We sell outdoor gear to campers and day trippers, who ask for a small charcoal grill that one person can carry to a beach or a park.
We need a portable charcoal grill with a lid, for about four people, ready to use without tools.

1. Cooking surface: at least 600 cm², with no gap that lets a 20 mm sausage drop through.
2. Food: 3 kg spread over the surface. A 0.5 kg piece laid at the edge of the empty surface must not tip it.
3. Fire: 0.5 kg of charcoal, which users also rake to one side.
4. The lid must close over a bird 120 mm high at the middle.
5. The heat must be adjustable with the lid on. A setting must stay where it is put, and closing everything must put the fire out.
6. It stands on the ground or on a table. Apart from whatever holds it up, everything stays at least 100 mm above that surface. Fully loaded, it must not tip on a 10 degree slope in any direction.
7. Packed size: at most 650 mm high and within a 480 mm circle. Empty mass: at most 4.5 kg.
8. It is carried closed in one hand, with cold charcoal still inside. A jolt of 100 N at the handle must not part any joint. Whatever holds it closed is worked by hand with 40 N at most.
9. The lid is lifted with a bare hand during cooking. Other controls may need a grill glove.
10. It lives outdoors, with rain, grease and ash. The surfaces that carry food and fire must come out for cleaning.
11. Volume: 20,000 a year. This is a middle-priced product: cost matters, but it must last several seasons.

---

**What the brief loads**

With 4 kg of grill, 3 kg of food and 0.5 kg of charcoal, the feet carry about 74 N, or 25 N each on three legs. Three legs stand firm on rough ground, where four would rock. On the 10 degree slope, with the centre of mass about 300 mm up, the weight moves 53 mm downhill and the lowest leg takes 25 × (1 + 2 × 53/208) = 38 N. In carrying, a 100 N jolt shared by three latches is 33 N each.

**A round body in three levels**

A square box of 600 cm² would be 245 mm across. It needs about as much sheet as a round body, but thin flat panels bow when one side is hot. Domes hold their shape, so I choose a round body with a 297 mm grate: 693 cm².

Two hemispheres alone would put the grate only about 35 mm above the rim of the fire; I want nearly 80 mm, so that heaped coals don't scorch the food. One way is a bowl with a 45 mm straight wall above its hemisphere. For a 304 mm bowl that raises the blank from 430 to 489 mm, a harder draw. I put the straight part in a separate ring instead, rolled from strip. The bowl and lid then stay near hemispheres, both of 152 mm outside radius, so one vent disc fits both. The ring also carries the grate and the upper latches, and lifts off for emptying the bowl.

Bowl and lid are deep drawn DC01, 0.8 and 0.7 mm thick, with heat-resistant paint. Holes are pierced after the draw, so they stay round and in place. The ring is 0.6 mm stainless 304, welded, with a hem below and a rolled bead above, so no raw edge meets a hand.

**Keeping the fire off the paint**

Charcoal laid straight in the bowl would burn its paint. A drawn pan of 0.5 mm stainless 430 holds the coals instead, with at least 6 mm of air round it. It rests on three posts that stand up from the leg doublers. Their ends put its tipping line about 69 mm out. Coals raked into one half have their centre about 0.424 × 120 = 51 mm out, so the pan stays level.

Its 37 holes of 8 mm give 1,860 mm², against 495 mm² for the three 14.5 mm ports of a vent, so the vent governs the draught. The holes end 70 mm from the axis and the bowl's ports begin at 84 mm, so ash drops beside the inlet and not into it.

**Vents on a dome**

A flat 67 mm disc on a 152 mm sphere would gape 33.5²/(2 × 152) = 3.7 mm at its edge. So the disc is dished to the shell's radius and turns on a sleeve. Sixty degrees takes it from open to shut, with 5.5 mm of metal between neighbouring holes. The screw is tightened hard on the sleeve; a wave washer outside the firebox presses the disc with about 30 N, so friction should hold any setting.

**Latches that forgive the rims**

The rims are pressed and rolled sheet, so their heights vary by tenths of a millimetre. A toggle with a straight link of two 2 mm wires, 26 mm long, would be 190,000 × 2 × 3.14/26 = 46,000 N/mm stiff: 0.1 mm too short and it pulls 4.6 kN, 0.1 mm too long and it rattles. I crank the wire into a deep hook, which I estimate at 60 N/mm. Set to draw 80 N, it still draws 80 − 60 × 0.66 = 40 N with the heights 0.66 mm out.

Shut, the line of pull passes 2.8 mm inside the pin, so tension holds the lever down. Freeing it takes about 80 × 2.8/26 = 9 N at the thumb tab. Three latches tie the ring to the bowl and three tie the lid to the ring. All six use the same base, lever and bail, in stainless: 120,000 of each a year, which pays for progressive dies and a wire bender.

**Legs**

Folding legs would put hinges under a hot bowl, and the packed size leaves room for fixed ones. A single strip of 25 × 2.5 mm, drilled for its screws, has a section modulus of 20.5 × 2.5²/6 = 21.4 mm³. On the slope it would see 38 N × 109 mm/21.4 mm³ = about 194 MPa, close to the yield of 304 and with nothing left for a knock. So I bend each strip into a closed loop, whose two limbs brace each other. Its ends lap under the bowl, and two M4 screws from inside draw them together without a weld. A 1.5 mm doubler spreads the moment over the thin bowl wall.

**Grate, handle and bought parts**

The grate is chrome-plated steel wire: sixteen 3 mm rods at 17.3 mm pitch, welded to a 4 mm hoop and cross bar, then plated. It lies loose on three brackets whose shelves run 44 degrees along the hoop. Three short tabs would put the tipping line at half the hoop's radius, 73 mm; the long shelves put it at 146.5 × cos 38° = 115 mm.

The handle is moulded phenolic with a brass insert. Its stem holds the loop about 32 mm above the lid, and the hot outlet is on the lid's flank. Screws, nuts, washers, rivets, sleeves and the insert are bought.

**Assembly**

1. Rivet latch bases to the bowl, over backing plates, and pin on the levers. Fit the lower vent.
2. Screw on the legs from inside, through the doublers, and set the pan on its posts.
3. Rivet bases and grate brackets to the ring with shared rivets, pin on its levers, and set it on the bowl.
4. Spring the bails into the levers, close the lower latches and lay in the grate.
5. Fit vent and handle to the lid, and try it on the ring.

**Check against the brief**

1. Surface: met, 693 cm²; the widest gap is 14.3 mm.
2. Food: the grate carries 3 kg, as a middle rod sees 29.4 N × 17.3/69,300 × 293²/8 = 79 N·mm, or 30 MPa, against 235 MPa for S235. The looped legs and the bowl's wall at their seats must be worked out, and the legs on the slope are to be tested. Edge load: met. The 0.34 kg grate tips at about 12 N at its rim when centred, and at about 6 N when pushed hard over one bracket, against 5 N.
3. Charcoal: not shown. At 0.2 to 0.25 kg per litre, lump charcoal takes 2 to 2.5 litres; the pan holds about 2.1 litres level full. Try it raked to one side, and raise the wall if it spills.
4. Bird: met, with about 139 mm from the rods to the handle screw's head.
5. Heat control: travel and closure are met in geometry. Holding a setting and putting out the fire are to be tested, as the rims seal by metal contact only.
6. Clearance: met. The lowest item is the bowl's vent grip, about 127 mm up when turned down. Tipping: met. The tipping line is 115 mm out, and even weight at the top of the handle would move only 547 × tan 10° = 96 mm.
7. Size and mass: met, at 547 mm high, 427 mm across the feet, and 4.0 kg. It needs no assembly or tools.
8. Carrying: to be tested. By estimate each latch draws 40 N with the heights 0.66 mm out, against 33 N from a straight pull; the rims' tolerance and a slanting jolt must be worked out. Opening takes about 9 N; the closing force is to be tested.
9. Bare hand on the lid: to be tested. The bowl's vent grip may reach about 240 °C, so it needs the glove and a heat-stabilised silicone.
10. Weather and cleaning: pan and grate lift out, so that part is met. The life of the paint is to be tested; enamel would be harder. The chrome and the bails' spring must be tried over several seasons' use too.
11. Volume: the processes suit 20,000 a year. Cost: not costed; quotes are needed.

Three more weak spots stay open. The bowl has no drain, because a drain would drop embers, so rain must be tipped out. Upper and lower latches share their stations, so the upper lever must be lifted to work the lower one. The buyer has yet to be asked about both. The tips of the leg screws stand about 4 mm out inside the legs' loops. The strip shields them from below, but they can scratch a finger that reaches in from the side; they need shorter screws or caps.

design.py (build123d, millimetres) builds the pieces and their assembly, and ends with product, the parts list, where each made piece names the folder of its shop programs. Its other words: bodies: what moves as one, the first standing still; joins: how the copies of a body hold; joints: a tree, each at 0 in the pose drawn; stops: copies that meet at the end of a range; loops: pins that close a linkage; order: each copy with the way it comes from, and how far; show: about six seconds of the product at work; along: threaded on before the wire is fixed; bends: pressed aside as the other moves; in_place: wound, tied or threaded where it sits; carries: the load of its use; yearly: how many are made in a year; spec: the ratings, loads, sizes and flows of such a product.

FILE: design.py
from math import acos, asin, atan2, cos, degrees, hypot, radians, sin, sqrt, tan

from build123d import *


# Bowl and lid, each about the centre of its sphere
SHELL_R, BOWL_Z = 152, 285
BOWL_T, LID_T, SHELL_BEND = 0.8, 0.7, 2.4
RIM_R, RIM_LIP, LIP_BEND = 159, 6.5, 1.6  # the bowl's flange and turned-down lip
LATCH_SEAT_R, LEG_SEAT_R = SHELL_R - 0.6, SHELL_R - 2  # flats under latches and legs
LID_STEP, LID_EDGE, CROWN_D = 8.7, 3, 24  # the step lies on the ring's bead
LID_SKIRT_R = 162.7  # inside; its hem clears the ring's bead by 1.8, for heat and ovality
LID_HEM_L, LID_HEM_BEND = 3, 0.1  # the edge is folded inward, out of the rain, and pressed shut
LID_FOLD = LID_EDGE + LID_HEM_BEND + LID_T
GUTTER_R, GUTTER_BEND, GUTTER_RAMP = 156.5, 1.6, 35  # the bails hook in behind a crest on the steps of lid and ring
DRAIN_D, DRAIN_R = 2.5, 158.2  # three holes drain the lid's gutter, outside its seat
CROWN_Z = sqrt(SHELL_R**2 - CROWN_D**2 / 4)
LID_AT, LID_HEADING = (-305, 104), -51.5
STATIONS = (90, 210, 330)  # legs and latches
M4, M4_CLEAR, M6, M6_CLEAR = 4, 4.5, 6, 6.4

# Ring, from the top of its step
RING_R, RING_H, RING_Z, BEAD_D = 154, 45.5, 282.5, 6.6
RING_T, RING_BEND, BEAD_CURL = 0.6, 1.6, 250
SKIRT_R, SKIRT_H = 161.5, 8
HEM_L = 4  # the skirt's edge is folded inward
SEAM_AT, SEAM_GAP = 79, 0.04  # degrees; the butt weld is drawn as a hairline gap
RING_TURN = -1
RIM_Z = RING_Z - RING_T - BOWL_Z

# Legs, along the middle of the strip
LEG_W, LEG_T, LEG_BEND = 25, 2.5, 2.5
LEG_SEAT = 40  # degrees from the bottom of the bowl
LEG_OUT, LEG_IN, LEG_CRANK, LEG_LEDGE = 45, 22, 21, 35
FOOT_R, FOOT_L = 213.5, 14
LEG_SCREWS, LEG_SCREW_L = (0, 9), 12  # down the flange from the seat's middle
LEG_LAP = 18  # the inner end lies between flange and bowl
LAP_GAP = 0.05  # the screws pass freely through the lap, and draw the tapped flange shut on it
STAR_M4 = 8, 0.5, 4.3  # DIN 6798 serrated washer: outside, thickness, bore; drawn plain
DOUBLER_W, DOUBLER_T, DOUBLER_LOW, DOUBLER_KNEE, DOUBLER_CORNER = 36, 1.5, 20, 17, 12  # inside each leg's seat

# Fire pan, from its ledge, which lies on the doublers' posts; the well between them centres it
PAN_R, PAN_WALL_R, PAN_H = 133, 126, 42
PAN_Z, PAN_T, PAN_BEND, PAN_LIP = 197, 0.5, 2, 5
LEDGE_R, WELL_R, WELL_H, WELL_SLOPE = 115.5, 105.5, 6, 2
AIR_D, AIR_PITCH, AIR_RINGS = 8, 22, 3  # ash falls through inside the circle of the bowl's ports

# Vents
BOWL_VENT_AT, BOWL_VENT_TURN = (-90, 136), 240  # round the axis and down from the top; then the tab
LID_VENT_AT, LID_VENT_TURN = (133, 46), 62
DISC_D, DISC_T, PORT_D, PORT_R = 67, 1.2, 14.5, 20
DISH_R, TAB_R, TAB_W, TAB_BEND, TAB_RISE, TAB_UP = 35.5, 47, 13, 1.5, 3.5, 2.5
TAB_Z = sqrt(SHELL_R**2 - DISH_R**2)
GRIP_Z = TAB_Z + TAB_RISE + TAB_UP
GRIP_D, GRIP_TIP_D, GRIP_L = 10.5, 8.5, 18
TONGUE_W, TONGUE_H, BARB, BARB_Z = 6, 13, 0.7, 5  # a barb on each edge snaps into a pocket of the grip
TONGUE = [(TONGUE_W / 2, 0), (TONGUE_W / 2, BARB_Z), (TONGUE_W / 2 + BARB, BARB_Z), (TONGUE_W / 2 - BARB, TONGUE_H)]  # y, z
VENT_SCREW_L, NUT_AF, NUT_H = 12, 10, 6
SLEEVE_D, SLEEVE_L, SLEEVE_BORE, DISC_BORE = 8, 2, 6.2, 8.3  # the screw is tightened on a sleeve, round which the disc turns
WAVE_D, WAVE_T, WAVE_FREE = 12, 0.2, 1.1  # under the screw's head, away from the fire; it presses with about 30 N

# Latches: x across, y up the wall from the pin, z out of the wall
LATCH_T, LEVER_T, BRACKET_T = 1.2, 1.5, 1.5  # each is folded on an inside radius of its thickness
PIN_D, PIN_HOLE, PIN_H, EAR_R, EAR_CORNER = 2.5, 2.7, 7, 4.5, 4
RIVET_D, RIVET_HOLE, RIVETS = 3, 3.1, (-3.5, -14)
RIVET_MID = sum(RIVETS) / 2
BASE_W, BASE_END, BASE_CORNER = 18, -19, 2
EARS_W, RELIEF = 12.6, 2
LEVER_W, BACK_H, BACK_L, LEVER_LEAN, LEVER_OPEN = 16, 8, 15.5, 12, 91.5
BACK_TOP, EAR_TOP, EAR_TIP = 3.5, 6.5, 0.6  # open, the end of the lever's back stops on the tips of the ears, clear of the skirt above
NECK_W, CHEEK_H = LEVER_W - 4 * LEVER_T, BACK_H - 2 * LEVER_T
CHEEK = [(-BACK_TOP, CHEEK_H, 0), (EAR_R, EAR_R, 3.5), (EAR_R, -EAR_R, EAR_CORNER), (-BACK_L, -2.75, 1), (-BACK_L, CHEEK_H, 0)]  # y, z, radius
THUMB_W, THUMB_L, THUMB_ANGLE, THUMB_BEND = 14, 15, 30, 2.5
THUMB = [(NECK_W / 2, 0, 0), (THUMB_W / 2, -3, 0), (THUMB_W / 2, -THUMB_L, 6.5)]  # x, y, radius
PIVOT, PIVOT_HOLE = (-10.5, 0.7), 2.4  # shut, the bail pulls 2.8 mm inside the pin, and about 9 N frees the lever
BAIL_D, BAIL_W, BAIL_BEND, BAIL_STUB = 2, 24, 4, 8
BAIL_SIDE = [(0, 0), (19, 13.5), (34.5, 11), (26.3, 0)]  # along the line of pull, and out from it; a deep hook, for spring travel
BAIL_SHUT, BAIL_HANGING = -19, 125.8  # degrees from the lever's back
BAIL_FREE = 10  # the hook is bent so many degrees further than it sits, and draws with about 80 N
LOWER_DRAW, UPPER_DRAW = 16.2, 15.6  # shut, from the pin up to the bail's bar, which lies in the gutter of ring or lid
LOWER_PIN_Z, UPPER_PIN_Z = RING_Z + BAIL_D / 2 - LOWER_DRAW, RING_Z + RING_H + LID_T + BAIL_D / 2 - UPPER_DRAW
LOWER_SEAT = degrees(asin((BOWL_Z - LOWER_PIN_Z) / hypot(LATCH_SEAT_R + PIN_H, RIVET_MID)) - atan2(RIVET_MID, LATCH_SEAT_R + PIN_H))  # under the equator
PLATE_W, PLATE_L, PLATE_CORNER = 12, 23, 4

# Grate, from the middle plane of its hoop
HOOP_WIRE, ROD_D, ROD_CHAMFER, RODS, BAR_OVER = 4, 3, 0.5, 16, 4
GRATE_D, GRATE_PITCH, GRATE_Z, GRATE_TURN = 297, 17.3, 320, 38
LIFTER_BAR, LIFTER_AT = 72, 108  # a short bar under the middle rods, for a grate lifter
WELD_SET = 0.3  # crossing wires sink into each other as they are welded
SHELF_IN, SHELF_OUT, SHELF_ARC, SHELF_CORNER = 141, 149, 44, 2  # each bracket's shelf runs on under the hoop, against tipping
SHELF_Y = GRATE_Z - HOOP_WIRE / 2 - UPPER_PIN_Z

# Handle, from the foot of its stem
HANDLE_W, HANDLE_H, HANDLE_DEPTH, HANDLE_BAR, HANDLE_EDGE = 108, 43, 17, 6.5, 2.5
HANDLE_LOW_R, ARCH_ANGLE, FINGER_PITCH, FINGER_DEPTH = 17, 27, 18, 1.2
STEM_D, STEM_L, LOOP_Z, DRAFT = 16, 44.5, 33.5, 1
PAD_D, PAD_T, PAD_BLEND = 21, 1.5, 2
PEG_D, PEG_L, PEG_HOLE, PEGS = 3, 2.5, 3.3, (-8.8, 8.8)  # two pegs key the handle to the lid
INSERT_D, INSERT_L, INSERT_WAIST, CORE_TIP_D = 9, 12, 0.6, 5  # the insert is drawn down on the lid, metal on metal
CONICAL_M6, HANDLE_SCREW_L = (14, 1.5, 6.4), 12  # DIN 6796 conical spring washer, pressed flat: outside, thickness, bore

ON_BASE = (Align.CENTER, Align.CENTER, Align.MIN)


def polar(length, angle):
    return Vector(length * cos(radians(angle)), length * sin(radians(angle)))


def seat(azimuth, from_top):
    """On a shell: the origin at its centre, z out through the wall."""
    return Rot(0, 0, azimuth) * Rot(0, from_top, 0)


def band(line, thickness, side=Side.LEFT):
    """The section of a sheet that has this line as one face."""
    return Face(line.offset_2d(thickness, side=side))


def rounded(corners):
    """A face through corners (x, y, radius)."""
    with BuildLine() as line:
        FilletPolyline([c[:2] for c in corners], radius=[c[2] for c in corners], close=True)
    return Face(line.wire())


def both_sides(half):
    return half + [(-x, *rest) for x, *rest in reversed(half)]


def punches(holes):
    return [at * Cylinder(d / 2, 12, mode=Mode.PRIVATE) for at, d in holes]


# Seats on bowl, lid and ring, and all holes as (place, diameter)
BOWL_VENT = seat(*BOWL_VENT_AT) * Rot(0, 0, BOWL_VENT_TURN)
LID_VENT = seat(*LID_VENT_AT) * Rot(0, 0, LID_VENT_TURN)
LEG_SEATS = [seat(a, 180 - LEG_SEAT) * Pos(0, 0, LEG_SEAT_R) for a in STATIONS]
LATCH_SEATS = [seat(a, 90 + LOWER_SEAT) * Pos(0, 0, LATCH_SEAT_R) * Rot(0, 0, 90) for a in STATIONS]
LOWER_PINS = [at * Pos(0, -RIVET_MID) for at in LATCH_SEATS]
UPPER_PINS = [Pos(0, 0, UPPER_PIN_Z - RING_Z) * seat(a, 90) * Pos(0, 0, RING_R) * Rot(0, 0, 90) for a in STATIONS]
PORTS = [(Rot(0, 0, a) * Pos(PORT_R, 0, sqrt(SHELL_R**2 - PORT_R**2)), PORT_D) for a in (0, 120, 240)]
VENT_HOLES, DISC_HOLES = ([*PORTS, (Pos(0, 0, SHELL_R), d)] for d in (M6_CLEAR, DISC_BORE))
BOWL_HOLES = [(BOWL_VENT * at, d) for at, d in VENT_HOLES]
BOWL_HOLES += [(at * Pos(x, 0), M4_CLEAR) for at in LEG_SEATS for x in LEG_SCREWS]
BOWL_HOLES += [(at * Pos(0, y), RIVET_HOLE) for at in LOWER_PINS for y in RIVETS]
LID_HOLES = [(LID_VENT * at, d) for at, d in VENT_HOLES] + [(Pos(0, 0, CROWN_Z), M6_CLEAR)]
LID_HOLES += [(Pos(x, 0, CROWN_Z), PEG_HOLE) for x in PEGS]
LID_HOLES += [(Rot(0, 0, a) * Pos(DRAIN_R, 0, LID_STEP + LID_T) * Rot(0, -GUTTER_RAMP / 2, 0), DRAIN_D) for a in STATIONS]
PAN_HOLES = [(Pos(0, 0, -WELL_H) * at, AIR_D) for k in range(AIR_RINGS + 1) for at in PolarLocations(k * AIR_PITCH, 6 * k or 1)]
RING_HOLES = [(at * Pos(0, y), RIVET_HOLE) for at in UPPER_PINS for y in RIVETS]


def bowl_outside():
    """The outer face, from the bottom to the lip."""
    short = degrees(asin((BOWL_T + SHELL_BEND - RIM_Z) / (SHELL_R + SHELL_BEND)))
    with BuildLine() as line:
        wall = CenterArc((0, 0), SHELL_R, -90, 90 - short)
        flare = JernArc(wall @ 1, wall % 1, SHELL_BEND, short - 90)
        flange = Line(flare @ 1, (RIM_R - BOWL_T - LIP_BEND, RIM_Z - BOWL_T))
        turn = JernArc(flange @ 1, flange % 1, LIP_BEND, -90)
        Line(turn @ 1, (RIM_R - BOWL_T, RIM_Z - RIM_LIP))
    return line.wire()


def flats(depth):
    """What lies outside the bowl's six flats, from so deep in the wall."""
    seats = [(at, 26) for at in LEG_SEATS] + [(at, 15) for at in LATCH_SEATS]
    return [at * Pos(0, 0, -depth) * Cylinder(r, 3, align=ON_BASE, mode=Mode.PRIVATE) for at, r in seats]


def make_bowl():
    with BuildPart() as bowl:
        with BuildSketch(Plane.XZ):
            add(band(bowl_outside(), BOWL_T))
        revolve()
        add([flat & Sphere(SHELL_R - BOWL_T / 2, mode=Mode.PRIVATE) for flat in flats(BOWL_T)])
        add(flats(0), mode=Mode.SUBTRACT)
        add(punches(BOWL_HOLES), mode=Mode.SUBTRACT)
    return bowl.part


def lid_inside(edge):
    """The inner face: crown, dome, gutter, crest, and the skirt down to this height."""
    inner, flare_r, gutter_r = SHELL_R - LID_T, SHELL_BEND + LID_T, GUTTER_BEND + LID_T
    short = degrees(asin((LID_STEP + flare_r) / (inner + flare_r)))
    top, foot = CROWN_Z - LID_T, GUTTER_R + gutter_r * tan(radians(GUTTER_RAMP / 2))
    crest = LID_STEP + (LID_SKIRT_R - foot) * tan(radians(GUTTER_RAMP))
    with BuildLine() as line:
        crown = Line((0, top), (sqrt(inner**2 - top**2), top))
        wall = RadiusArc(crown @ 1, polar(inner, short), inner)
        flare = JernArc(wall @ 1, wall % 1, flare_r, 90 - short)
        FilletPolyline(flare @ 1, (foot, LID_STEP), (LID_SKIRT_R, crest), (LID_SKIRT_R, edge), radius=[gutter_r, SHELL_BEND - LID_T])
    return line.wire()


def lid_section():
    with BuildLine() as hem:
        fold = JernArc((LID_SKIRT_R, LID_FOLD), (0, -1), LID_HEM_BEND, -180)
        PolarLine(fold @ 1, LID_HEM_L, 90)
    return [band(lid_inside(LID_FOLD), LID_T), band(hem.wire(), LID_T, Side.RIGHT)]


def make_lid(section=None):
    with BuildPart() as lid:
        with BuildSketch(Plane.XZ):
            add(section or lid_section())
        revolve()
        add(punches(LID_HOLES), mode=Mode.SUBTRACT)
    return lid.part


def ring_section():
    """Hem, skirt, crest, gutter, wall and rolled bead."""
    fold, crest = 1.5 * RING_T, (SKIRT_R - GUTTER_R) * tan(radians(GUTTER_RAMP))
    corners = (SKIRT_R, fold - SKIRT_H), (SKIRT_R, crest), (GUTTER_R, 0), (RING_R, 0), (RING_R, RING_H - BEAD_D / 2)
    with BuildLine() as outside:
        leg = PolarLine((SKIRT_R - 2 * fold, fold - SKIRT_H + HEM_L), HEM_L, -90)
        JernArc(leg @ 1, leg % 1, fold, 180)
        FilletPolyline(corners, radius=[RING_BEND + RING_T, GUTTER_BEND, RING_BEND])
        JernArc(corners[-1], (0, 1), BEAD_D / 2 - RING_T, -BEAD_CURL)
    return band(outside.wire(), RING_T, Side.RIGHT)


def make_ring(section=None):
    with BuildPart() as ring:
        with BuildSketch(Plane.XZ.rotated((0, 0, SEAM_AT + SEAM_GAP / 2))):
            add(section or ring_section())
        revolve(revolution_arc=360 - SEAM_GAP)
        add(punches(RING_HOLES), mode=Mode.SUBTRACT)
    return ring.part


LEG_FLANGE = Pos(0, 0, BOWL_Z) * seat(0, 180 - LEG_SEAT) * Pos(0, 0, LEG_SEAT_R)


def leg_corners():
    """As (radius, height): along the flange, down the outer limb, up the inner one and round the crank to the lap."""
    along, down = polar(1, LEG_SEAT), polar(1, LEG_SEAT - 90)
    lap = Vector(0, BOWL_Z) + down * (LEG_SEAT_R + LEG_T / 2)
    flange, crank = lap + down * (LEG_T + LAP_GAP), lap - along * LEG_IN + down * LEG_CRANK
    foot = Vector(FOOT_R, LEG_T / 2)
    return [flange - along * (LEG_IN - LEG_T - LEG_BEND), flange + along * LEG_OUT, foot, foot - Vector(FOOT_L, 0),
            crank + along * LEG_LEDGE, crank, lap - along * LEG_IN, lap + along * LEG_LAP]


def make_leg():
    with BuildLine() as middle:
        FilletPolyline(leg_corners(), radius=LEG_BEND + LEG_T / 2)
    with BuildPart() as leg:
        with BuildSketch(Plane.XZ):
            add([band(middle.wire(), LEG_T / 2, side) for side in (Side.LEFT, Side.RIGHT)])
        extrude(amount=LEG_W / 2, both=True)
        with Locations(*[LEG_FLANGE * Pos(x, 0) for x in LEG_SCREWS]):
            Cylinder(M4_CLEAR / 2, LEG_T, align=ON_BASE, mode=Mode.SUBTRACT)
            Cylinder(M4 / 2, 3 * LEG_T, align=ON_BASE, mode=Mode.SUBTRACT)  # tapped in the flange only
    return leg.part


DOUBLER = Pos(0, 0, -BOWL_T) * Rot(180, 0, 0) * Rot(0, 0, 90)  # from a leg's seat: y up the wall, z into the bowl
POST_ANGLE = 90 - LEG_SEAT
POST_H = PAN_Z - (LEG_FLANGE * DOUBLER * Pos(0, DOUBLER_KNEE)).position.Z


def make_leg_doubler():
    """It spreads the leg's moment over the bowl's wall; its end stands up as a post for the fire pan."""
    knee = Vector(DOUBLER_KNEE, 0)
    with BuildLine() as underside:
        FilletPolyline((-DOUBLER_LOW, 0), knee, knee + polar(POST_H, POST_ANGLE), radius=2 * DOUBLER_T)
    with BuildPart() as doubler:
        with BuildSketch(Plane.YZ):
            add(band(underside.wire(), DOUBLER_T))
        extrude(amount=DOUBLER_W / 2, both=True)
        fillet(doubler.edges().filter_by(Axis.Z).group_by(Axis.Y)[0], DOUBLER_CORNER)
        with Locations(*[(0, -y) for y in LEG_SCREWS]):
            Hole(M4_CLEAR / 2)
    return doubler.part


def pan_outside():
    """The outer face: floor, well, ledge, wall, rim and lip."""
    corners = [(0, -WELL_H), (WELL_R - WELL_SLOPE, -WELL_H), (WELL_R, 0), (LEDGE_R, 0), (PAN_WALL_R, PAN_H), (PAN_R, PAN_H), (PAN_R, PAN_H - PAN_LIP)]
    with BuildLine() as line:
        FilletPolyline(corners, radius=[PAN_BEND + PAN_T, PAN_BEND, PAN_BEND + PAN_T, PAN_BEND, PAN_BEND])
    return line.wire()


def make_fire_pan():
    with BuildPart() as pan:
        with BuildSketch(Plane.XZ):
            add(band(pan_outside(), PAN_T))
        revolve()
        add(punches(PAN_HOLES), mode=Mode.SUBTRACT)
    return pan.part


def disc_underside():
    """The dish, the rising arm and the upright tongue."""
    upright = TAB_R + DISC_T / 2
    with BuildLine() as line:
        dish = RadiusArc((0, SHELL_R), (DISH_R, TAB_Z), SHELL_R)
        FilletPolyline(dish @ 1, (upright, TAB_Z + TAB_RISE), (upright, GRIP_Z + TONGUE_H), radius=TAB_BEND + DISC_T)
    wire = line.wire()
    return wire.fillet_2d(4 * TAB_BEND, [wire.vertices().sort_by_distance(dish @ 1)[0]])


def make_vent_disc():
    with BuildPart() as disc:
        with BuildSketch(Plane.XZ):
            add(band(disc_underside(), DISC_T))
        revolve()
        with BuildSketch():
            Circle(DISC_D / 2)
            Rectangle(TAB_R + DISC_T, TAB_W, align=(Align.MIN, Align.CENTER))
        extrude(amount=GRIP_Z + 2 * TONGUE_H, mode=Mode.INTERSECT)
        with BuildSketch(Pos(TAB_R, 0, GRIP_Z) * Plane.YZ.location):
            Rectangle(2 * TAB_W, 2 * TONGUE_H, align=(Align.CENTER, Align.MIN))
            Polygon(both_sides(TONGUE), align=None, mode=Mode.SUBTRACT)
        extrude(amount=2 * DISC_T, both=True, mode=Mode.SUBTRACT)
        add(punches(DISC_HOLES), mode=Mode.SUBTRACT)
    return disc.part


def grip_core():
    with BuildPart() as core:
        with BuildSketch(Plane.YZ):
            Polygon(both_sides(TONGUE), align=None)
        extrude(amount=DISC_T / 2, both=True)
    return core.part


def make_tab_grip():
    core = grip_core()
    with BuildPart() as grip:
        Cone(GRIP_D / 2, GRIP_TIP_D / 2, GRIP_L, align=ON_BASE)
        fillet(grip.edges().sort_by(Axis.Z)[-1], GRIP_TIP_D / 2 - 0.5)
        add(core, mode=Mode.SUBTRACT)
    return grip.part


def channel(width, height, t):
    """The section of a folded U, the outside of its floor on y = 0."""
    with BuildLine() as outside:
        FilletPolyline(both_sides([(-width / 2, height), (-width / 2, 0)]), radius=2 * t)
    return band(outside.wire(), t)


def make_latch_base():
    with BuildPart() as base:
        with BuildSketch(Plane.XZ.offset(EAR_R)):
            add(channel(EARS_W, PIN_H + EAR_R, LATCH_T))
        extrude(amount=-EAR_R - EAR_TOP)
        for end, radius in ((0, EAR_CORNER), (-1, EAR_TIP)):
            fillet(base.edges().filter_by(Axis.X).group_by(Axis.Y)[end].group_by(Axis.Z)[-1], radius)
        with BuildSketch():
            add(rounded(both_sides([(BASE_W / 2, BASE_END, BASE_CORNER), (BASE_W / 2, -EAR_R - RELIEF, BASE_CORNER)])))
            with Locations((0, -EAR_R)):
                Rectangle(EARS_W - 4 * LATCH_T, 2 * RELIEF)
        extrude(amount=LATCH_T)
        with Locations(*[(0, y) for y in RIVETS]):
            Hole(RIVET_HOLE / 2)
        with Locations(Plane.YZ.shift_origin((0, 0, PIN_H))):
            Hole(PIN_HOLE / 2)
    return base.part


def make_latch_lever():
    """About its pin; the heels of the cheeks stop it on the base."""
    with BuildLine() as back:
        flat = Line((-BACK_TOP, BACK_H), (-BACK_L - RELIEF / 2, BACK_H))
        knee = JernArc(flat @ 1, flat % 1, THUMB_BEND, -THUMB_ANGLE)
    with BuildPart() as lever:
        with BuildSketch(Plane.XZ):
            add(Pos(0, BACK_H) * Rot(0, 0, 180) * channel(LEVER_W, BACK_H + 2 * EAR_R, LEVER_T))
        extrude(amount=BACK_L, both=True)
        with BuildSketch(Plane.YZ):
            add(rounded([(-BACK_TOP, BACK_H, 0), *CHEEK, (-BACK_L, BACK_H, 0)]))
            Circle(PIN_HOLE / 2, mode=Mode.SUBTRACT)
            with Locations(PIVOT):
                Circle(PIVOT_HOLE / 2, mode=Mode.SUBTRACT)
        extrude(amount=LEVER_W, both=True, mode=Mode.INTERSECT)
        with BuildSketch(Plane.YZ):
            add(band(back.wire(), LEVER_T))
        extrude(amount=NECK_W / 2, both=True)
        with BuildSketch(Pos(0, (knee @ 1).X, (knee @ 1).Y) * Rot(-THUMB_ANGLE, 0, 0)):
            add(rounded(both_sides(THUMB)))
        extrude(amount=-LEVER_T)
    return lever.part


BAIL_CORNERS = both_sides([(BAIL_W / 2 - BAIL_STUB, 0, 0), *[(BAIL_W / 2, y, z) for y, z in BAIL_SIDE]])


def make_bail():
    """About its pivot; the crank is the latch's spring."""
    with BuildPart() as bail:
        with BuildLine() as path:
            FilletPolyline(BAIL_CORNERS, radius=BAIL_BEND)
        with BuildSketch(Plane(path.wire() @ 0, z_dir=path.wire() % 0)):
            Circle(BAIL_D / 2)
        sweep()
    return bail.part

def make_backing_plate():
    with BuildPart() as plate:
        with BuildSketch(Pos(0, RIVET_MID)):
            RectangleRounded(PLATE_W, PLATE_L, PLATE_CORNER)
        extrude(amount=-LATCH_T)
        with Locations(*[(0, y) for y in RIVETS]):
            Hole(RIVET_HOLE / 2)
    return plate.part


BRACKET_R = sqrt((RING_R - RING_T) ** 2 - PLATE_W**2 / 4)  # the bracket's edges lie on the ring's wall


def shelf():
    """The shelf and its neck in plan: y runs inward from the ring's wall."""
    with BuildSketch() as plan:
        with BuildLine():
            inner = CenterArc((0, BRACKET_R), SHELF_IN, -90 - SHELF_ARC / 2, SHELF_ARC)
            outer = CenterArc((0, BRACKET_R), SHELF_OUT, -90 - SHELF_ARC / 2, SHELF_ARC)
            Line(inner @ 0, outer @ 0)
            Line(inner @ 1, outer @ 1)
        make_face()
        fillet(plan.vertices(), SHELF_CORNER)
        with Locations((0, 2 * BRACKET_T)):
            Rectangle(PLATE_W, BRACKET_R - SHELF_OUT, align=(Align.CENTER, Align.MIN))
    return plan.sketch


def make_grate_bracket():
    plan = shelf()
    with BuildLine() as outside:
        stem = Line((RIVET_MID - PLATE_L / 2, 0), (SHELF_Y - 2 * BRACKET_T, 0))
        JernArc(stem @ 1, stem % 1, 2 * BRACKET_T, -90)
    with BuildPart() as bracket:
        with BuildSketch(Plane.YZ):
            add(band(outside.wire(), BRACKET_T, Side.RIGHT))
        extrude(amount=PLATE_W / 2, both=True)
        fillet(bracket.edges().filter_by(Axis.Z).group_by(Axis.Y)[0], PLATE_CORNER)
        with Locations(*[(0, y) for y in RIVETS]):
            Hole(RIVET_HOLE / 2)
        with BuildSketch(Pos(0, SHELF_Y) * Rot(-90, 0, 0)):
            add(plan)
        extrude(amount=-BRACKET_T)
    return bracket.part


def make_grate_hoop():
    with BuildPart() as hoop:
        Torus((GRATE_D - HOOP_WIRE) / 2, HOOP_WIRE / 2)  # rolled, and its ends butt welded
    return hoop.part


def make_rod(length, d=ROD_D):
    with BuildPart() as rod:
        Cylinder(d / 2, length, rotation=(0, 90, 0))
        chamfer(rod.edges().filter_by(GeomType.CIRCLE), ROD_CHAMFER)
    return rod.part


# From the middle outward: each rod ends at the outside of the hoop
GRATE_RODS = [round(2 * sqrt(GRATE_D**2 / 4 - ((k + 0.5) * GRATE_PITCH) ** 2)) for k in range(RODS // 2)]
GRATE_BAR = round((RODS - 1) * GRATE_PITCH + 2 * BAR_OVER)


def handle_loop(inset):
    """The loop's outside, or its inside with four finger hollows: round ends, and a bottom arched away from the lid."""
    wave = 2 * degrees(atan2(FINGER_DEPTH, FINGER_PITCH / 2))
    with BuildSketch() as loop:
        with BuildLine():
            if inset:
                at, heading = (0, HANDLE_H - inset - FINGER_DEPTH), (1, 0)
                for turn in (wave, -2 * wave, 2 * wave, -wave):
                    top = JernArc(at, heading, FINGER_PITCH / 4 / sin(radians(wave)), turn)
                    at, heading = top @ 1, top % 1
            else:
                top = Line((0, HANDLE_H), (1.5 * FINGER_PITCH, HANDLE_H))
            end = JernArc(top @ 1, top % 1, HANDLE_W / 2 - inset - (top @ 1).X, -90)
            low = JernArc(end @ 1, end % 1, HANDLE_LOW_R - inset, -90 - ARCH_ANGLE)
            JernArc(low @ 1, low % 1, (low @ 1).X / sin(radians(ARCH_ANGLE)), ARCH_ANGLE)
            mirror(about=Plane.YZ)
        make_face()
    return loop.sketch


def make_insert(bored=True):
    """Bought: brass, with a waist that the moulding fills."""
    with BuildPart() as insert:
        Cylinder(INSERT_D / 2, INSERT_L, align=ON_BASE)  # knurled against turning
        with Locations((0, 0, INSERT_L / 2)):
            Torus(INSERT_D / 2, INSERT_WAIST, mode=Mode.SUBTRACT)
        if bored:
            Hole(M6 / 2)
    return insert.part


def core_pin():
    """The mould's pin: it carries the insert, and hollows the stem above it."""
    with BuildPart() as pin:
        with BuildSketch(Plane.XZ):
            Polygon((0, 0), (M6 / 2, 0), (M6 / 2, INSERT_L), (CORE_TIP_D / 2, LOOP_Z), (0, LOOP_Z), align=None)
        revolve()
    return pin.part


def make_handle():
    outside, inside, insert, pin = handle_loop(0), handle_loop(HANDLE_BAR), make_insert(bored=False), core_pin()
    with BuildPart() as handle:
        with BuildSketch(Plane.XZ.shift_origin((0, 0, LOOP_Z))):
            add(outside)
            add(inside, mode=Mode.SUBTRACT)
        extrude(amount=HANDLE_DEPTH / 2, both=True, taper=DRAFT)
        sides = handle.edges().group_by(Axis.Y)
        fillet(sides[0] + sides[-1], HANDLE_EDGE)
        with BuildSketch(Plane.XZ):
            Polygon((0, 0), (PAD_D / 2, 0), (PAD_D / 2, PAD_T), (STEM_D / 2, PAD_T + PAD_BLEND), (STEM_D / 2, STEM_L), (0, STEM_L), align=None)
        revolve()
        with BuildSketch(), Locations(*[(x, 0) for x in PEGS]):
            Circle(PEG_D / 2)
        extrude(amount=-PEG_L, taper=DRAFT)
        add([insert, pin], mode=Mode.SUBTRACT)
    return handle.part


def make_washer(outside, thickness, bore):
    with BuildPart() as washer:
        Cylinder(outside / 2, thickness, align=ON_BASE)
        Hole(bore / 2)
    return washer.part


def make_screw(d, length):
    """ISO 7045 pan head with a cross recess."""
    head = 0.77 * d
    with BuildPart() as screw:
        Cylinder(d, head, align=ON_BASE)
        fillet(screw.edges().sort_by(Axis.Z)[-1], 0.45 * d)
        Cylinder(d / 2, length, rotation=(180, 0, 0), align=ON_BASE)
        with Locations((0, 0, head)), PolarLocations(0, 2, angular_range=180):
            Box(d, d / 5, 0.8 * d, mode=Mode.SUBTRACT)
    return screw.part


def make_lock_nut():
    with BuildPart() as nut:
        with BuildSketch():
            RegularPolygon(NUT_AF / 2, 6, major_radius=False)
        extrude(amount=NUT_H)
        Hole(M6 / 2)
    return nut.part


def make_rivet(d, grip):
    head, high = 0.875 * d, 0.6 * d
    with BuildPart() as rivet:
        with BuildSketch(Plane.XZ):
            with BuildLine():
                Polyline((head, 0), (d / 2, 0), (d / 2, -grip), (head, -grip))
                TangentArc((0, high), (head, 0), tangent=(1, 0))
                TangentArc((0, -grip - high), (head, -grip), tangent=(1, 0))
                Line((0, high), (0, -grip - high))
            make_face()
        revolve()
    return rivet.part


# Places
FLIP = Rot(180, 0, 0)
BOWL, RING = Pos(0, 0, BOWL_Z), Pos(0, 0, RING_Z) * Rot(0, 0, RING_TURN)
GRATE = Pos(0, 0, GRATE_Z) * Rot(0, 0, GRATE_TURN)
REACH = CROWN_Z + LOOP_Z + HANDLE_H - HANDLE_EDGE, HANDLE_DEPTH / 2 - HANDLE_EDGE
LID_TILT = degrees(atan2(REACH[1], REACH[0]) + acos((SHELL_R - HANDLE_EDGE) / hypot(*REACH)))
LID = Pos(*LID_AT, SHELL_R) * seat(LID_HEADING, 180 - LID_TILT) * Rot(0, 0, 90)
UNDER_CROWN = LID * Pos(0, 0, CROWN_Z - LID_T) * FLIP
LEG_HOLES = [BOWL * at * Pos(x, 0, -BOWL_T - DOUBLER_T) * FLIP for at in LEG_SEATS for x in LEG_SCREWS]
VENTS = [BOWL * BOWL_VENT, LID * LID_VENT]
LOWER, UPPER = [BOWL * at for at in LOWER_PINS], [RING * at for at in UPPER_PINS]
LEVERS = [at * Pos(0, 0, PIN_H) * Rot(LEVER_LEAN, 0, 0) for at in LOWER + UPPER]
BAILS = [at * Pos(0, *PIVOT) * Rot(a, 0, 0) for at, a in zip(LEVERS, [BAIL_SHUT] * 3 + [BAIL_HANGING] * 3)]
BRACKET_Z = BRACKET_R - RING_R
RIVET_GRIP, PIN_GRIP = 2 * LATCH_T + BOWL_T, LEVER_W + 0.4
RING_GRIP = round(LATCH_T + BRACKET_T - BRACKET_Z, 2)
SLEEVE_Z, NUT_Z = sqrt(SHELL_R**2 - M6_CLEAR**2 / 4), [sqrt((SHELL_R - t) ** 2 - NUT_AF**2 / 3) for t in (BOWL_T, LID_T)]
HEAD_Z, WAVE_Z = SLEEVE_Z + SLEEVE_L, sqrt((SHELL_R + DISC_T) ** 2 - DISC_BORE**2 / 4)


def rod_pair(k):
    rod = make_rod(GRATE_RODS[k])
    return [GRATE * Pos(0, side * (k + 0.5) * GRATE_PITCH, (HOOP_WIRE + ROD_D) / 2 - WELD_SET) * rod for side in (-1, 1)]


if __name__ == "__main__":
    leg, disc, grip = make_leg(), make_vent_disc(), make_tab_grip()
    base, lever, bail = make_latch_base(), make_latch_lever(), make_bail()
    assembly = Compound(children=[
        BOWL * make_bowl(),  # Bowl-1
        RING * make_ring(),  # Ring-1
        LID * make_lid(),  # Lid-1
        Pos(0, 0, PAN_Z) * make_fire_pan(),  # Fire pan-1
        *[Rot(0, 0, a) * leg for a in STATIONS],  # Leg
        *[BOWL * at * DOUBLER * make_leg_doubler() for at in LEG_SEATS],  # Leg doubler
        *[at * make_washer(*STAR_M4) for at in LEG_HOLES],  # Leg washer
        *[at * Pos(0, 0, STAR_M4[1]) * make_screw(M4, LEG_SCREW_L) for at in LEG_HOLES],  # Leg screw
        *[at * base for at in LOWER + UPPER],  # Latch base
        *[at * lever for at in LEVERS],  # Latch lever
        *[at * bail for at in BAILS],  # Bail
        *[at * Pos(PIN_GRIP / 2, 0) * Rot(0, 90, 0) * make_rivet(PIN_D, PIN_GRIP) for at in LEVERS],  # Latch pin
        *[at * Pos(0, 0, -BOWL_T) * make_backing_plate() for at in LOWER],  # Backing plate
        *[at * Pos(0, 0, BRACKET_Z) * make_grate_bracket() for at in UPPER],  # Grate bracket
        *[at * Pos(0, y, LATCH_T) * make_rivet(RIVET_D, RIVET_GRIP) for at in LOWER for y in RIVETS],  # Bowl rivet
        *[at * Pos(0, y, LATCH_T) * make_rivet(RIVET_D, RING_GRIP) for at in UPPER for y in RIVETS],  # Ring rivet
        *[at * disc for at in VENTS],  # Vent disc
        *[at * Pos(TAB_R, 0, GRIP_Z) * grip for at in VENTS],  # Tab grip
        *[at * Pos(0, 0, HEAD_Z) * make_screw(M6, VENT_SCREW_L) for at in VENTS],  # Vent screw
        *[at * Pos(0, 0, SLEEVE_Z) * make_washer(SLEEVE_D, SLEEVE_L, SLEEVE_BORE) for at in VENTS],  # Vent sleeve
        *[at * Pos(0, 0, WAVE_Z) * make_washer(WAVE_D, HEAD_Z - WAVE_Z, DISC_BORE) for at in VENTS],  # Wave washer
        *[at * Pos(0, 0, z) * FLIP * make_lock_nut() for at, z in zip(VENTS, NUT_Z)],  # Lock nut
        LID * Pos(0, 0, CROWN_Z) * make_handle(),  # Handle-1
        LID * Pos(0, 0, CROWN_Z) * make_insert(),  # Insert-1
        UNDER_CROWN * make_washer(*CONICAL_M6),  # Handle washer-1
        UNDER_CROWN * Pos(0, 0, CONICAL_M6[1]) * make_screw(M6, HANDLE_SCREW_L),  # Handle screw-1
        GRATE * make_grate_hoop(),  # Grate hoop-1
        GRATE * Rot(0, 0, 90) * make_rod(GRATE_BAR, HOOP_WIRE),  # Grate bar-1
        GRATE * Pos(LIFTER_AT, 0) * Rot(0, 0, 90) * make_rod(LIFTER_BAR, HOOP_WIRE),  # Lifter bar-1
        *rod_pair(0),  # Grate rod A
        *rod_pair(1),  # Grate rod B
        *rod_pair(2),  # Grate rod C
        *rod_pair(3),  # Grate rod D
        *rod_pair(4),  # Grate rod E
        *rod_pair(5),  # Grate rod F
        *rod_pair(6),  # Grate rod G
        *rod_pair(7),  # Grate rod H
    ])


def made(names, material, finish):
    return {name: {"folder": name.lower().replace(" ", "_"), "material": material, "finish": finish} for name in names}


def m6_thread(length):
    return [{"male": False, "d": M6, "pitch": 1, "from": [0, 0, 0], "to": [0, 0, length]}]


STAINLESS, BRIGHT, BLACK = "stainless steel 304", "stainless steel", "#181818 plastic"
ROD_NAMES = [f"Grate rod {letter}" for letter in "ABCDEFGH"]
ROD_COPIES = [f"{rod}-{n}" for rod in ROD_NAMES for n in (1, 2)]
pieces = {
    **made(["Bowl", "Lid"], "steel DC01", "#202020 paint"),
    **made(["Ring", "Leg", "Leg doubler", "Vent disc", "Latch base", "Latch lever", "Backing plate", "Grate bracket"], STAINLESS, BRIGHT),
    **made(["Fire pan"], "stainless steel 430", BRIGHT),
    "Bail": {"folder": "bail", "material": "stainless spring steel 301", "finish": BRIGHT, "flexible": True},
    **made(["Handle"], "bakelite", BLACK),  # a mineral-filled, heat-resistant phenolic
    **made(["Tab grip"], "silicone", "black rubber"),  # a heat-stabilised grade, good to 300 C
    **made(["Grate hoop", "Grate bar", "Lifter bar", *ROD_NAMES], "mild steel S235", "chrome"),
    "Leg screw": {"bought": f"ISO7045 M4x{LEG_SCREW_L}", "material": STAINLESS, "finish": BRIGHT},
    "Vent screw": {"bought": f"ISO7045 M6x{VENT_SCREW_L}", "material": STAINLESS, "finish": "blackened steel"},
    "Handle screw": {"bought": f"ISO7045 M6x{HANDLE_SCREW_L}", "material": STAINLESS, "finish": BRIGHT},
    # Rivets are named by their grip, as set
    "Latch pin": {"bought": f"RIVET {PIN_D}x{PIN_GRIP}", "material": STAINLESS, "finish": BRIGHT},  # semi-tubular, rolled over with end play
    "Bowl rivet": {"bought": f"RIVET {RIVET_D}x{RIVET_GRIP}", "material": STAINLESS, "finish": BRIGHT},
    "Ring rivet": {"bought": f"RIVET {RIVET_D}x{RING_GRIP}", "material": STAINLESS, "finish": BRIGHT},
    "Vent sleeve": {"bought": f"spacer sleeve {SLEEVE_D} x {SLEEVE_BORE} x {SLEEVE_L}", "material": STAINLESS, "finish": BRIGHT, "grams": 0.3},
    "Wave washer": {"bought": f"wave washer {DISC_BORE} x {WAVE_D} x {WAVE_T}, three waves, free height {WAVE_FREE}", "material": "stainless spring steel 301",
                    "finish": "blackened steel", "grams": 0.1},
    "Lock nut": {"bought": "all-metal lock nut DIN 980 V M6", "material": STAINLESS, "finish": BRIGHT, "grams": 3, "threads": m6_thread(NUT_H)},
    "Leg washer": {"bought": "serrated lock washer DIN 6798 A M4", "material": STAINLESS, "finish": BRIGHT, "grams": 0.2},
    "Handle washer": {"bought": "conical spring washer DIN 6796 M6", "material": "stainless spring steel 301", "finish": BRIGHT, "grams": 1.4},
    "Insert": {"bought": f"knurled mould-in insert M6 x {INSERT_L}", "material": "brass C360", "finish": "brass", "grams": 4, "threads": m6_thread(INSERT_L)},
}


def point(at, *xyz):
    return list((at * Pos(*xyz)).position)


def way(at, *xyz):
    return list((at * Pos(*xyz)).position - at.position)


def put(names, at=Location(), along=(0, 0, 1), travel=30):
    return {"put": names, "from": way(at, *along), "travel": travel}


def latch_steps(seats, first, inside, rivet):
    steps = []
    for k, at in enumerate(seats):
        steps += [put([f"Latch base-{first + k}"], at), put([f"{inside}-{k + 1}"], at, (0, 0, -1)), put([f"{rivet}-{2 * k + n}" for n in (1, 2)], at),
                  put([f"Latch lever-{first + k}"], at), put([f"Latch pin-{first + k}"], at, (1, 0, 0))]
    return steps


def vent_steps(n):
    outside = [put([f"{name}-{n}"], VENTS[n - 1]) for name in ("Vent disc", "Tab grip", "Vent sleeve", "Wave washer", "Vent screw")]
    return [*outside, put([f"Lock nut-{n}"], VENTS[n - 1], (0, 0, -1))]


def leg_steps(k):
    return [put([f"Leg-{k + 1}"], LEG_SEATS[k]), put([f"Leg doubler-{k + 1}"], LEG_HOLES[2 * k]),
            *[put([f"Leg {name}-{2 * k + n}" for n in (1, 2)], LEG_HOLES[2 * k]) for name in ("washer", "screw")]]


def hinge(name, on, at, axis, **more):
    return {"name": name, "type": "hinge", "on": on, "moves": name, "at": list(at.position), "axis": way(at, *axis), **more}


def uppers(part, angle):
    return {f"{name} {part}": angle for name in LATCHES[3:]}


LATCHES = [f"{level} {side}" for level in ("lower", "upper") for side in ("rear", "left", "right")]

UP, CROWN, LIFT = Vector(0, 0, 1), Vector(way(LID, 0, 0, 1)), 420
CARRY = Vector(0, 0, RING_Z + RING_H - LID_STEP) - LID.position
ABOUT = (UP - CROWN).cross(CARRY).normalized()
TURN_OVER = ABOUT.cross(CROWN).get_signed_angle(ABOUT.cross(UP), ABOUT)
WRIST = LID.position + CARRY / 2 + ABOUT.cross(CARRY) / (2 * tan(radians(TURN_OVER / 2)))

joints = [
    {"name": "lid", "type": "turn-slide", "on": "frame", "moves": "lid", "at": list(WRIST), "axis": [-0.07, 0, 1], "about": list(ABOUT),
     "range": {"slide": [0, LIFT], "turn": [TURN_OVER, 0]}, "after": {"lid.slide": LIFT}, "loose": True, "holds_by": "hand"},
    hinge("bowl vent", "frame", VENTS[0] * Pos(0, 0, SHELL_R), (0, 0, 1), holds_by=["Wave washer-1", "Vent disc-1"]),
    hinge("lid vent", "lid", VENTS[1] * Pos(0, 0, SHELL_R), (0, 0, 1), holds_by=["Wave washer-2", "Vent disc-2"]),
]
for k, (lower, upper) in enumerate(zip(LATCHES[:3], LATCHES[3:])):
    joints += [
        hinge(f"{lower} lever", "frame", LEVERS[k], (-1, 0, 0), range=[0, LEVER_OPEN], holds_by=[f"Bail-{k + 1}", "Ring-1"], after={f"{upper} lever": 90}),
        hinge(f"{lower} bail", f"{lower} lever", BAILS[k], (1, 0, 0), range=[0, 120]),  # once unhooked, it hangs loose like the upper ones
        hinge(f"{upper} lever", "frame", LEVERS[k + 3], (-1, 0, 0), range=[0, LEVER_OPEN], holds_by="hand"),  # over the lid, it stays shut past centre
        hinge(f"{upper} bail", f"{upper} lever", BAILS[k + 3], (-1, 0, 0), slack=True),
    ]

product = {
    "name": "Portable charcoal kettle grill",
    "yearly": 20000,
    "pieces": pieces,
    "bodies": {
        "frame": ["Bowl-1"],
        "lid": ["Lid-1", "Handle-1", "Insert-1", "Handle washer-1", "Handle screw-1", "Vent screw-2", "Vent sleeve-2", "Wave washer-2", "Lock nut-2"],
        "bowl vent": ["Vent disc-1", "Tab grip-1"],
        "lid vent": ["Vent disc-2", "Tab grip-2"],
        **{f"{name} lever": [f"Latch lever-{n}"] for n, name in enumerate(LATCHES, 1)},
        **{f"{name} bail": [f"Bail-{n}"] for n, name in enumerate(LATCHES, 1)},
    },
    "joins": [
        *[[rod, under, "weld"] for rod in ROD_COPIES for under in ("Grate hoop-1", "Grate bar-1")],  # resistance welds
        *[[rod, "Lifter bar-1", "weld"] for rod in ROD_COPIES[:4]],
        *[["Grate hoop-1", f"Grate bracket-{n}", "rests"] for n in (1, 2, 3)],
        *[["Fire pan-1", f"Leg doubler-{n}", "rests"] for n in (1, 2, 3)],
        ["Ring-1", "Bowl-1", "rests"],  # and the three lower latches draw it down
        ["Handle-1", "Insert-1", "overmould"],
        *[[f"Tab grip-{n}", f"Vent disc-{n}", "snap"] for n in (1, 2)],
    ],
    "joints": joints,
    # As a lower lever opens, its bail springs over centre; the bar stays in the ring's gutter, then rides up the wall
    "loops": [{"between": ["frame", f"{name} bail"], "type": "slot", "at": point(at, 0, *BAIL_SIDE[-1]), "axis": way(at, 1, 0, 0), "along": [0, 0, 1]}
              for name, at in zip(LATCHES[:3], BAILS)],
    "bends": [[f"Bail-{n}", "Ring-1" if n < 4 else "Lid-1"] for n in range(1, 7)],
    "stops": [{"joint": f"{name} lever", "at": at, "between": [f"Latch lever-{n}", f"Latch base-{n}"]} for n, name in enumerate(LATCHES, 1) for at in (0, LEVER_OPEN)],
    "order": [
        {"put": ["Bowl-1"]}, *latch_steps(LOWER, 1, "Backing plate", "Bowl rivet"), *vent_steps(1),
        *leg_steps(0), *leg_steps(1), *leg_steps(2),
        put(["Fire pan-1"], travel=100),
        {"group": "ring", "steps": [{"put": ["Ring-1"]}, *latch_steps(UPPER, 4, "Grate bracket", "Ring rivet")]}, put(["@ring"], travel=60),
        *[{"put": [f"Bail-{n}"], "in_place": "opened"} for n in range(1, 7)],  # spread by hand, and let spring into the cheeks
        {"group": "grate", "steps": [{"put": ["Grate hoop-1", "Grate bar-1", "Lifter bar-1"]}, put(ROD_COPIES)]}, put(["@grate"]),
        {"group": "lid", "steps": [
            {"put": ["Lid-1"]}, *vent_steps(2),
            {"group": "handle", "steps": [{"put": ["Insert-1"]}, put(["Handle-1"], LID)]}, put(["@handle"], LID),
            put(["Handle washer-1"], UNDER_CROWN), put(["Handle screw-1"], UNDER_CROWN)]},
        put(["@lid"], along=(-1, 0, 0), travel=100),
    ],
    "show": [
        {"move": {"lid.slide": 380, **uppers("lever", 90)}, "seconds": 1},
        {"move": {"lid.slide": LIFT, "lid.turn": TURN_OVER / 2}, "seconds": 0.6},
        {"move": {"lid.slide": 80, "lid.turn": TURN_OVER}, "seconds": 0.9},
        {"move": {"lid.slide": 0}, "seconds": 0.5},
        {"move": uppers("bail", 83), "seconds": 0.8},
        {"move": uppers("lever", 55) | uppers("bail", 111), "seconds": 0.3},
        {"move": uppers("lever", 0) | uppers("bail", 145), "seconds": 0.5},
        {"move": {"bowl vent": 60, "lid vent": 60}, "seconds": 1.4},
    ],
    "carries": [{"on": ROD_COPIES, "newtons": 30}, {"on": ["Fire pan-1"], "newtons": 7}],
    "spec": {
        "grams": 4000,
        "hot": {"Fire pan-1": 600},  # full of burning charcoal
        "loads": [{"joint": f"{level} left lever", "newtons": 40} for level in ("lower", "upper")],
    },
}
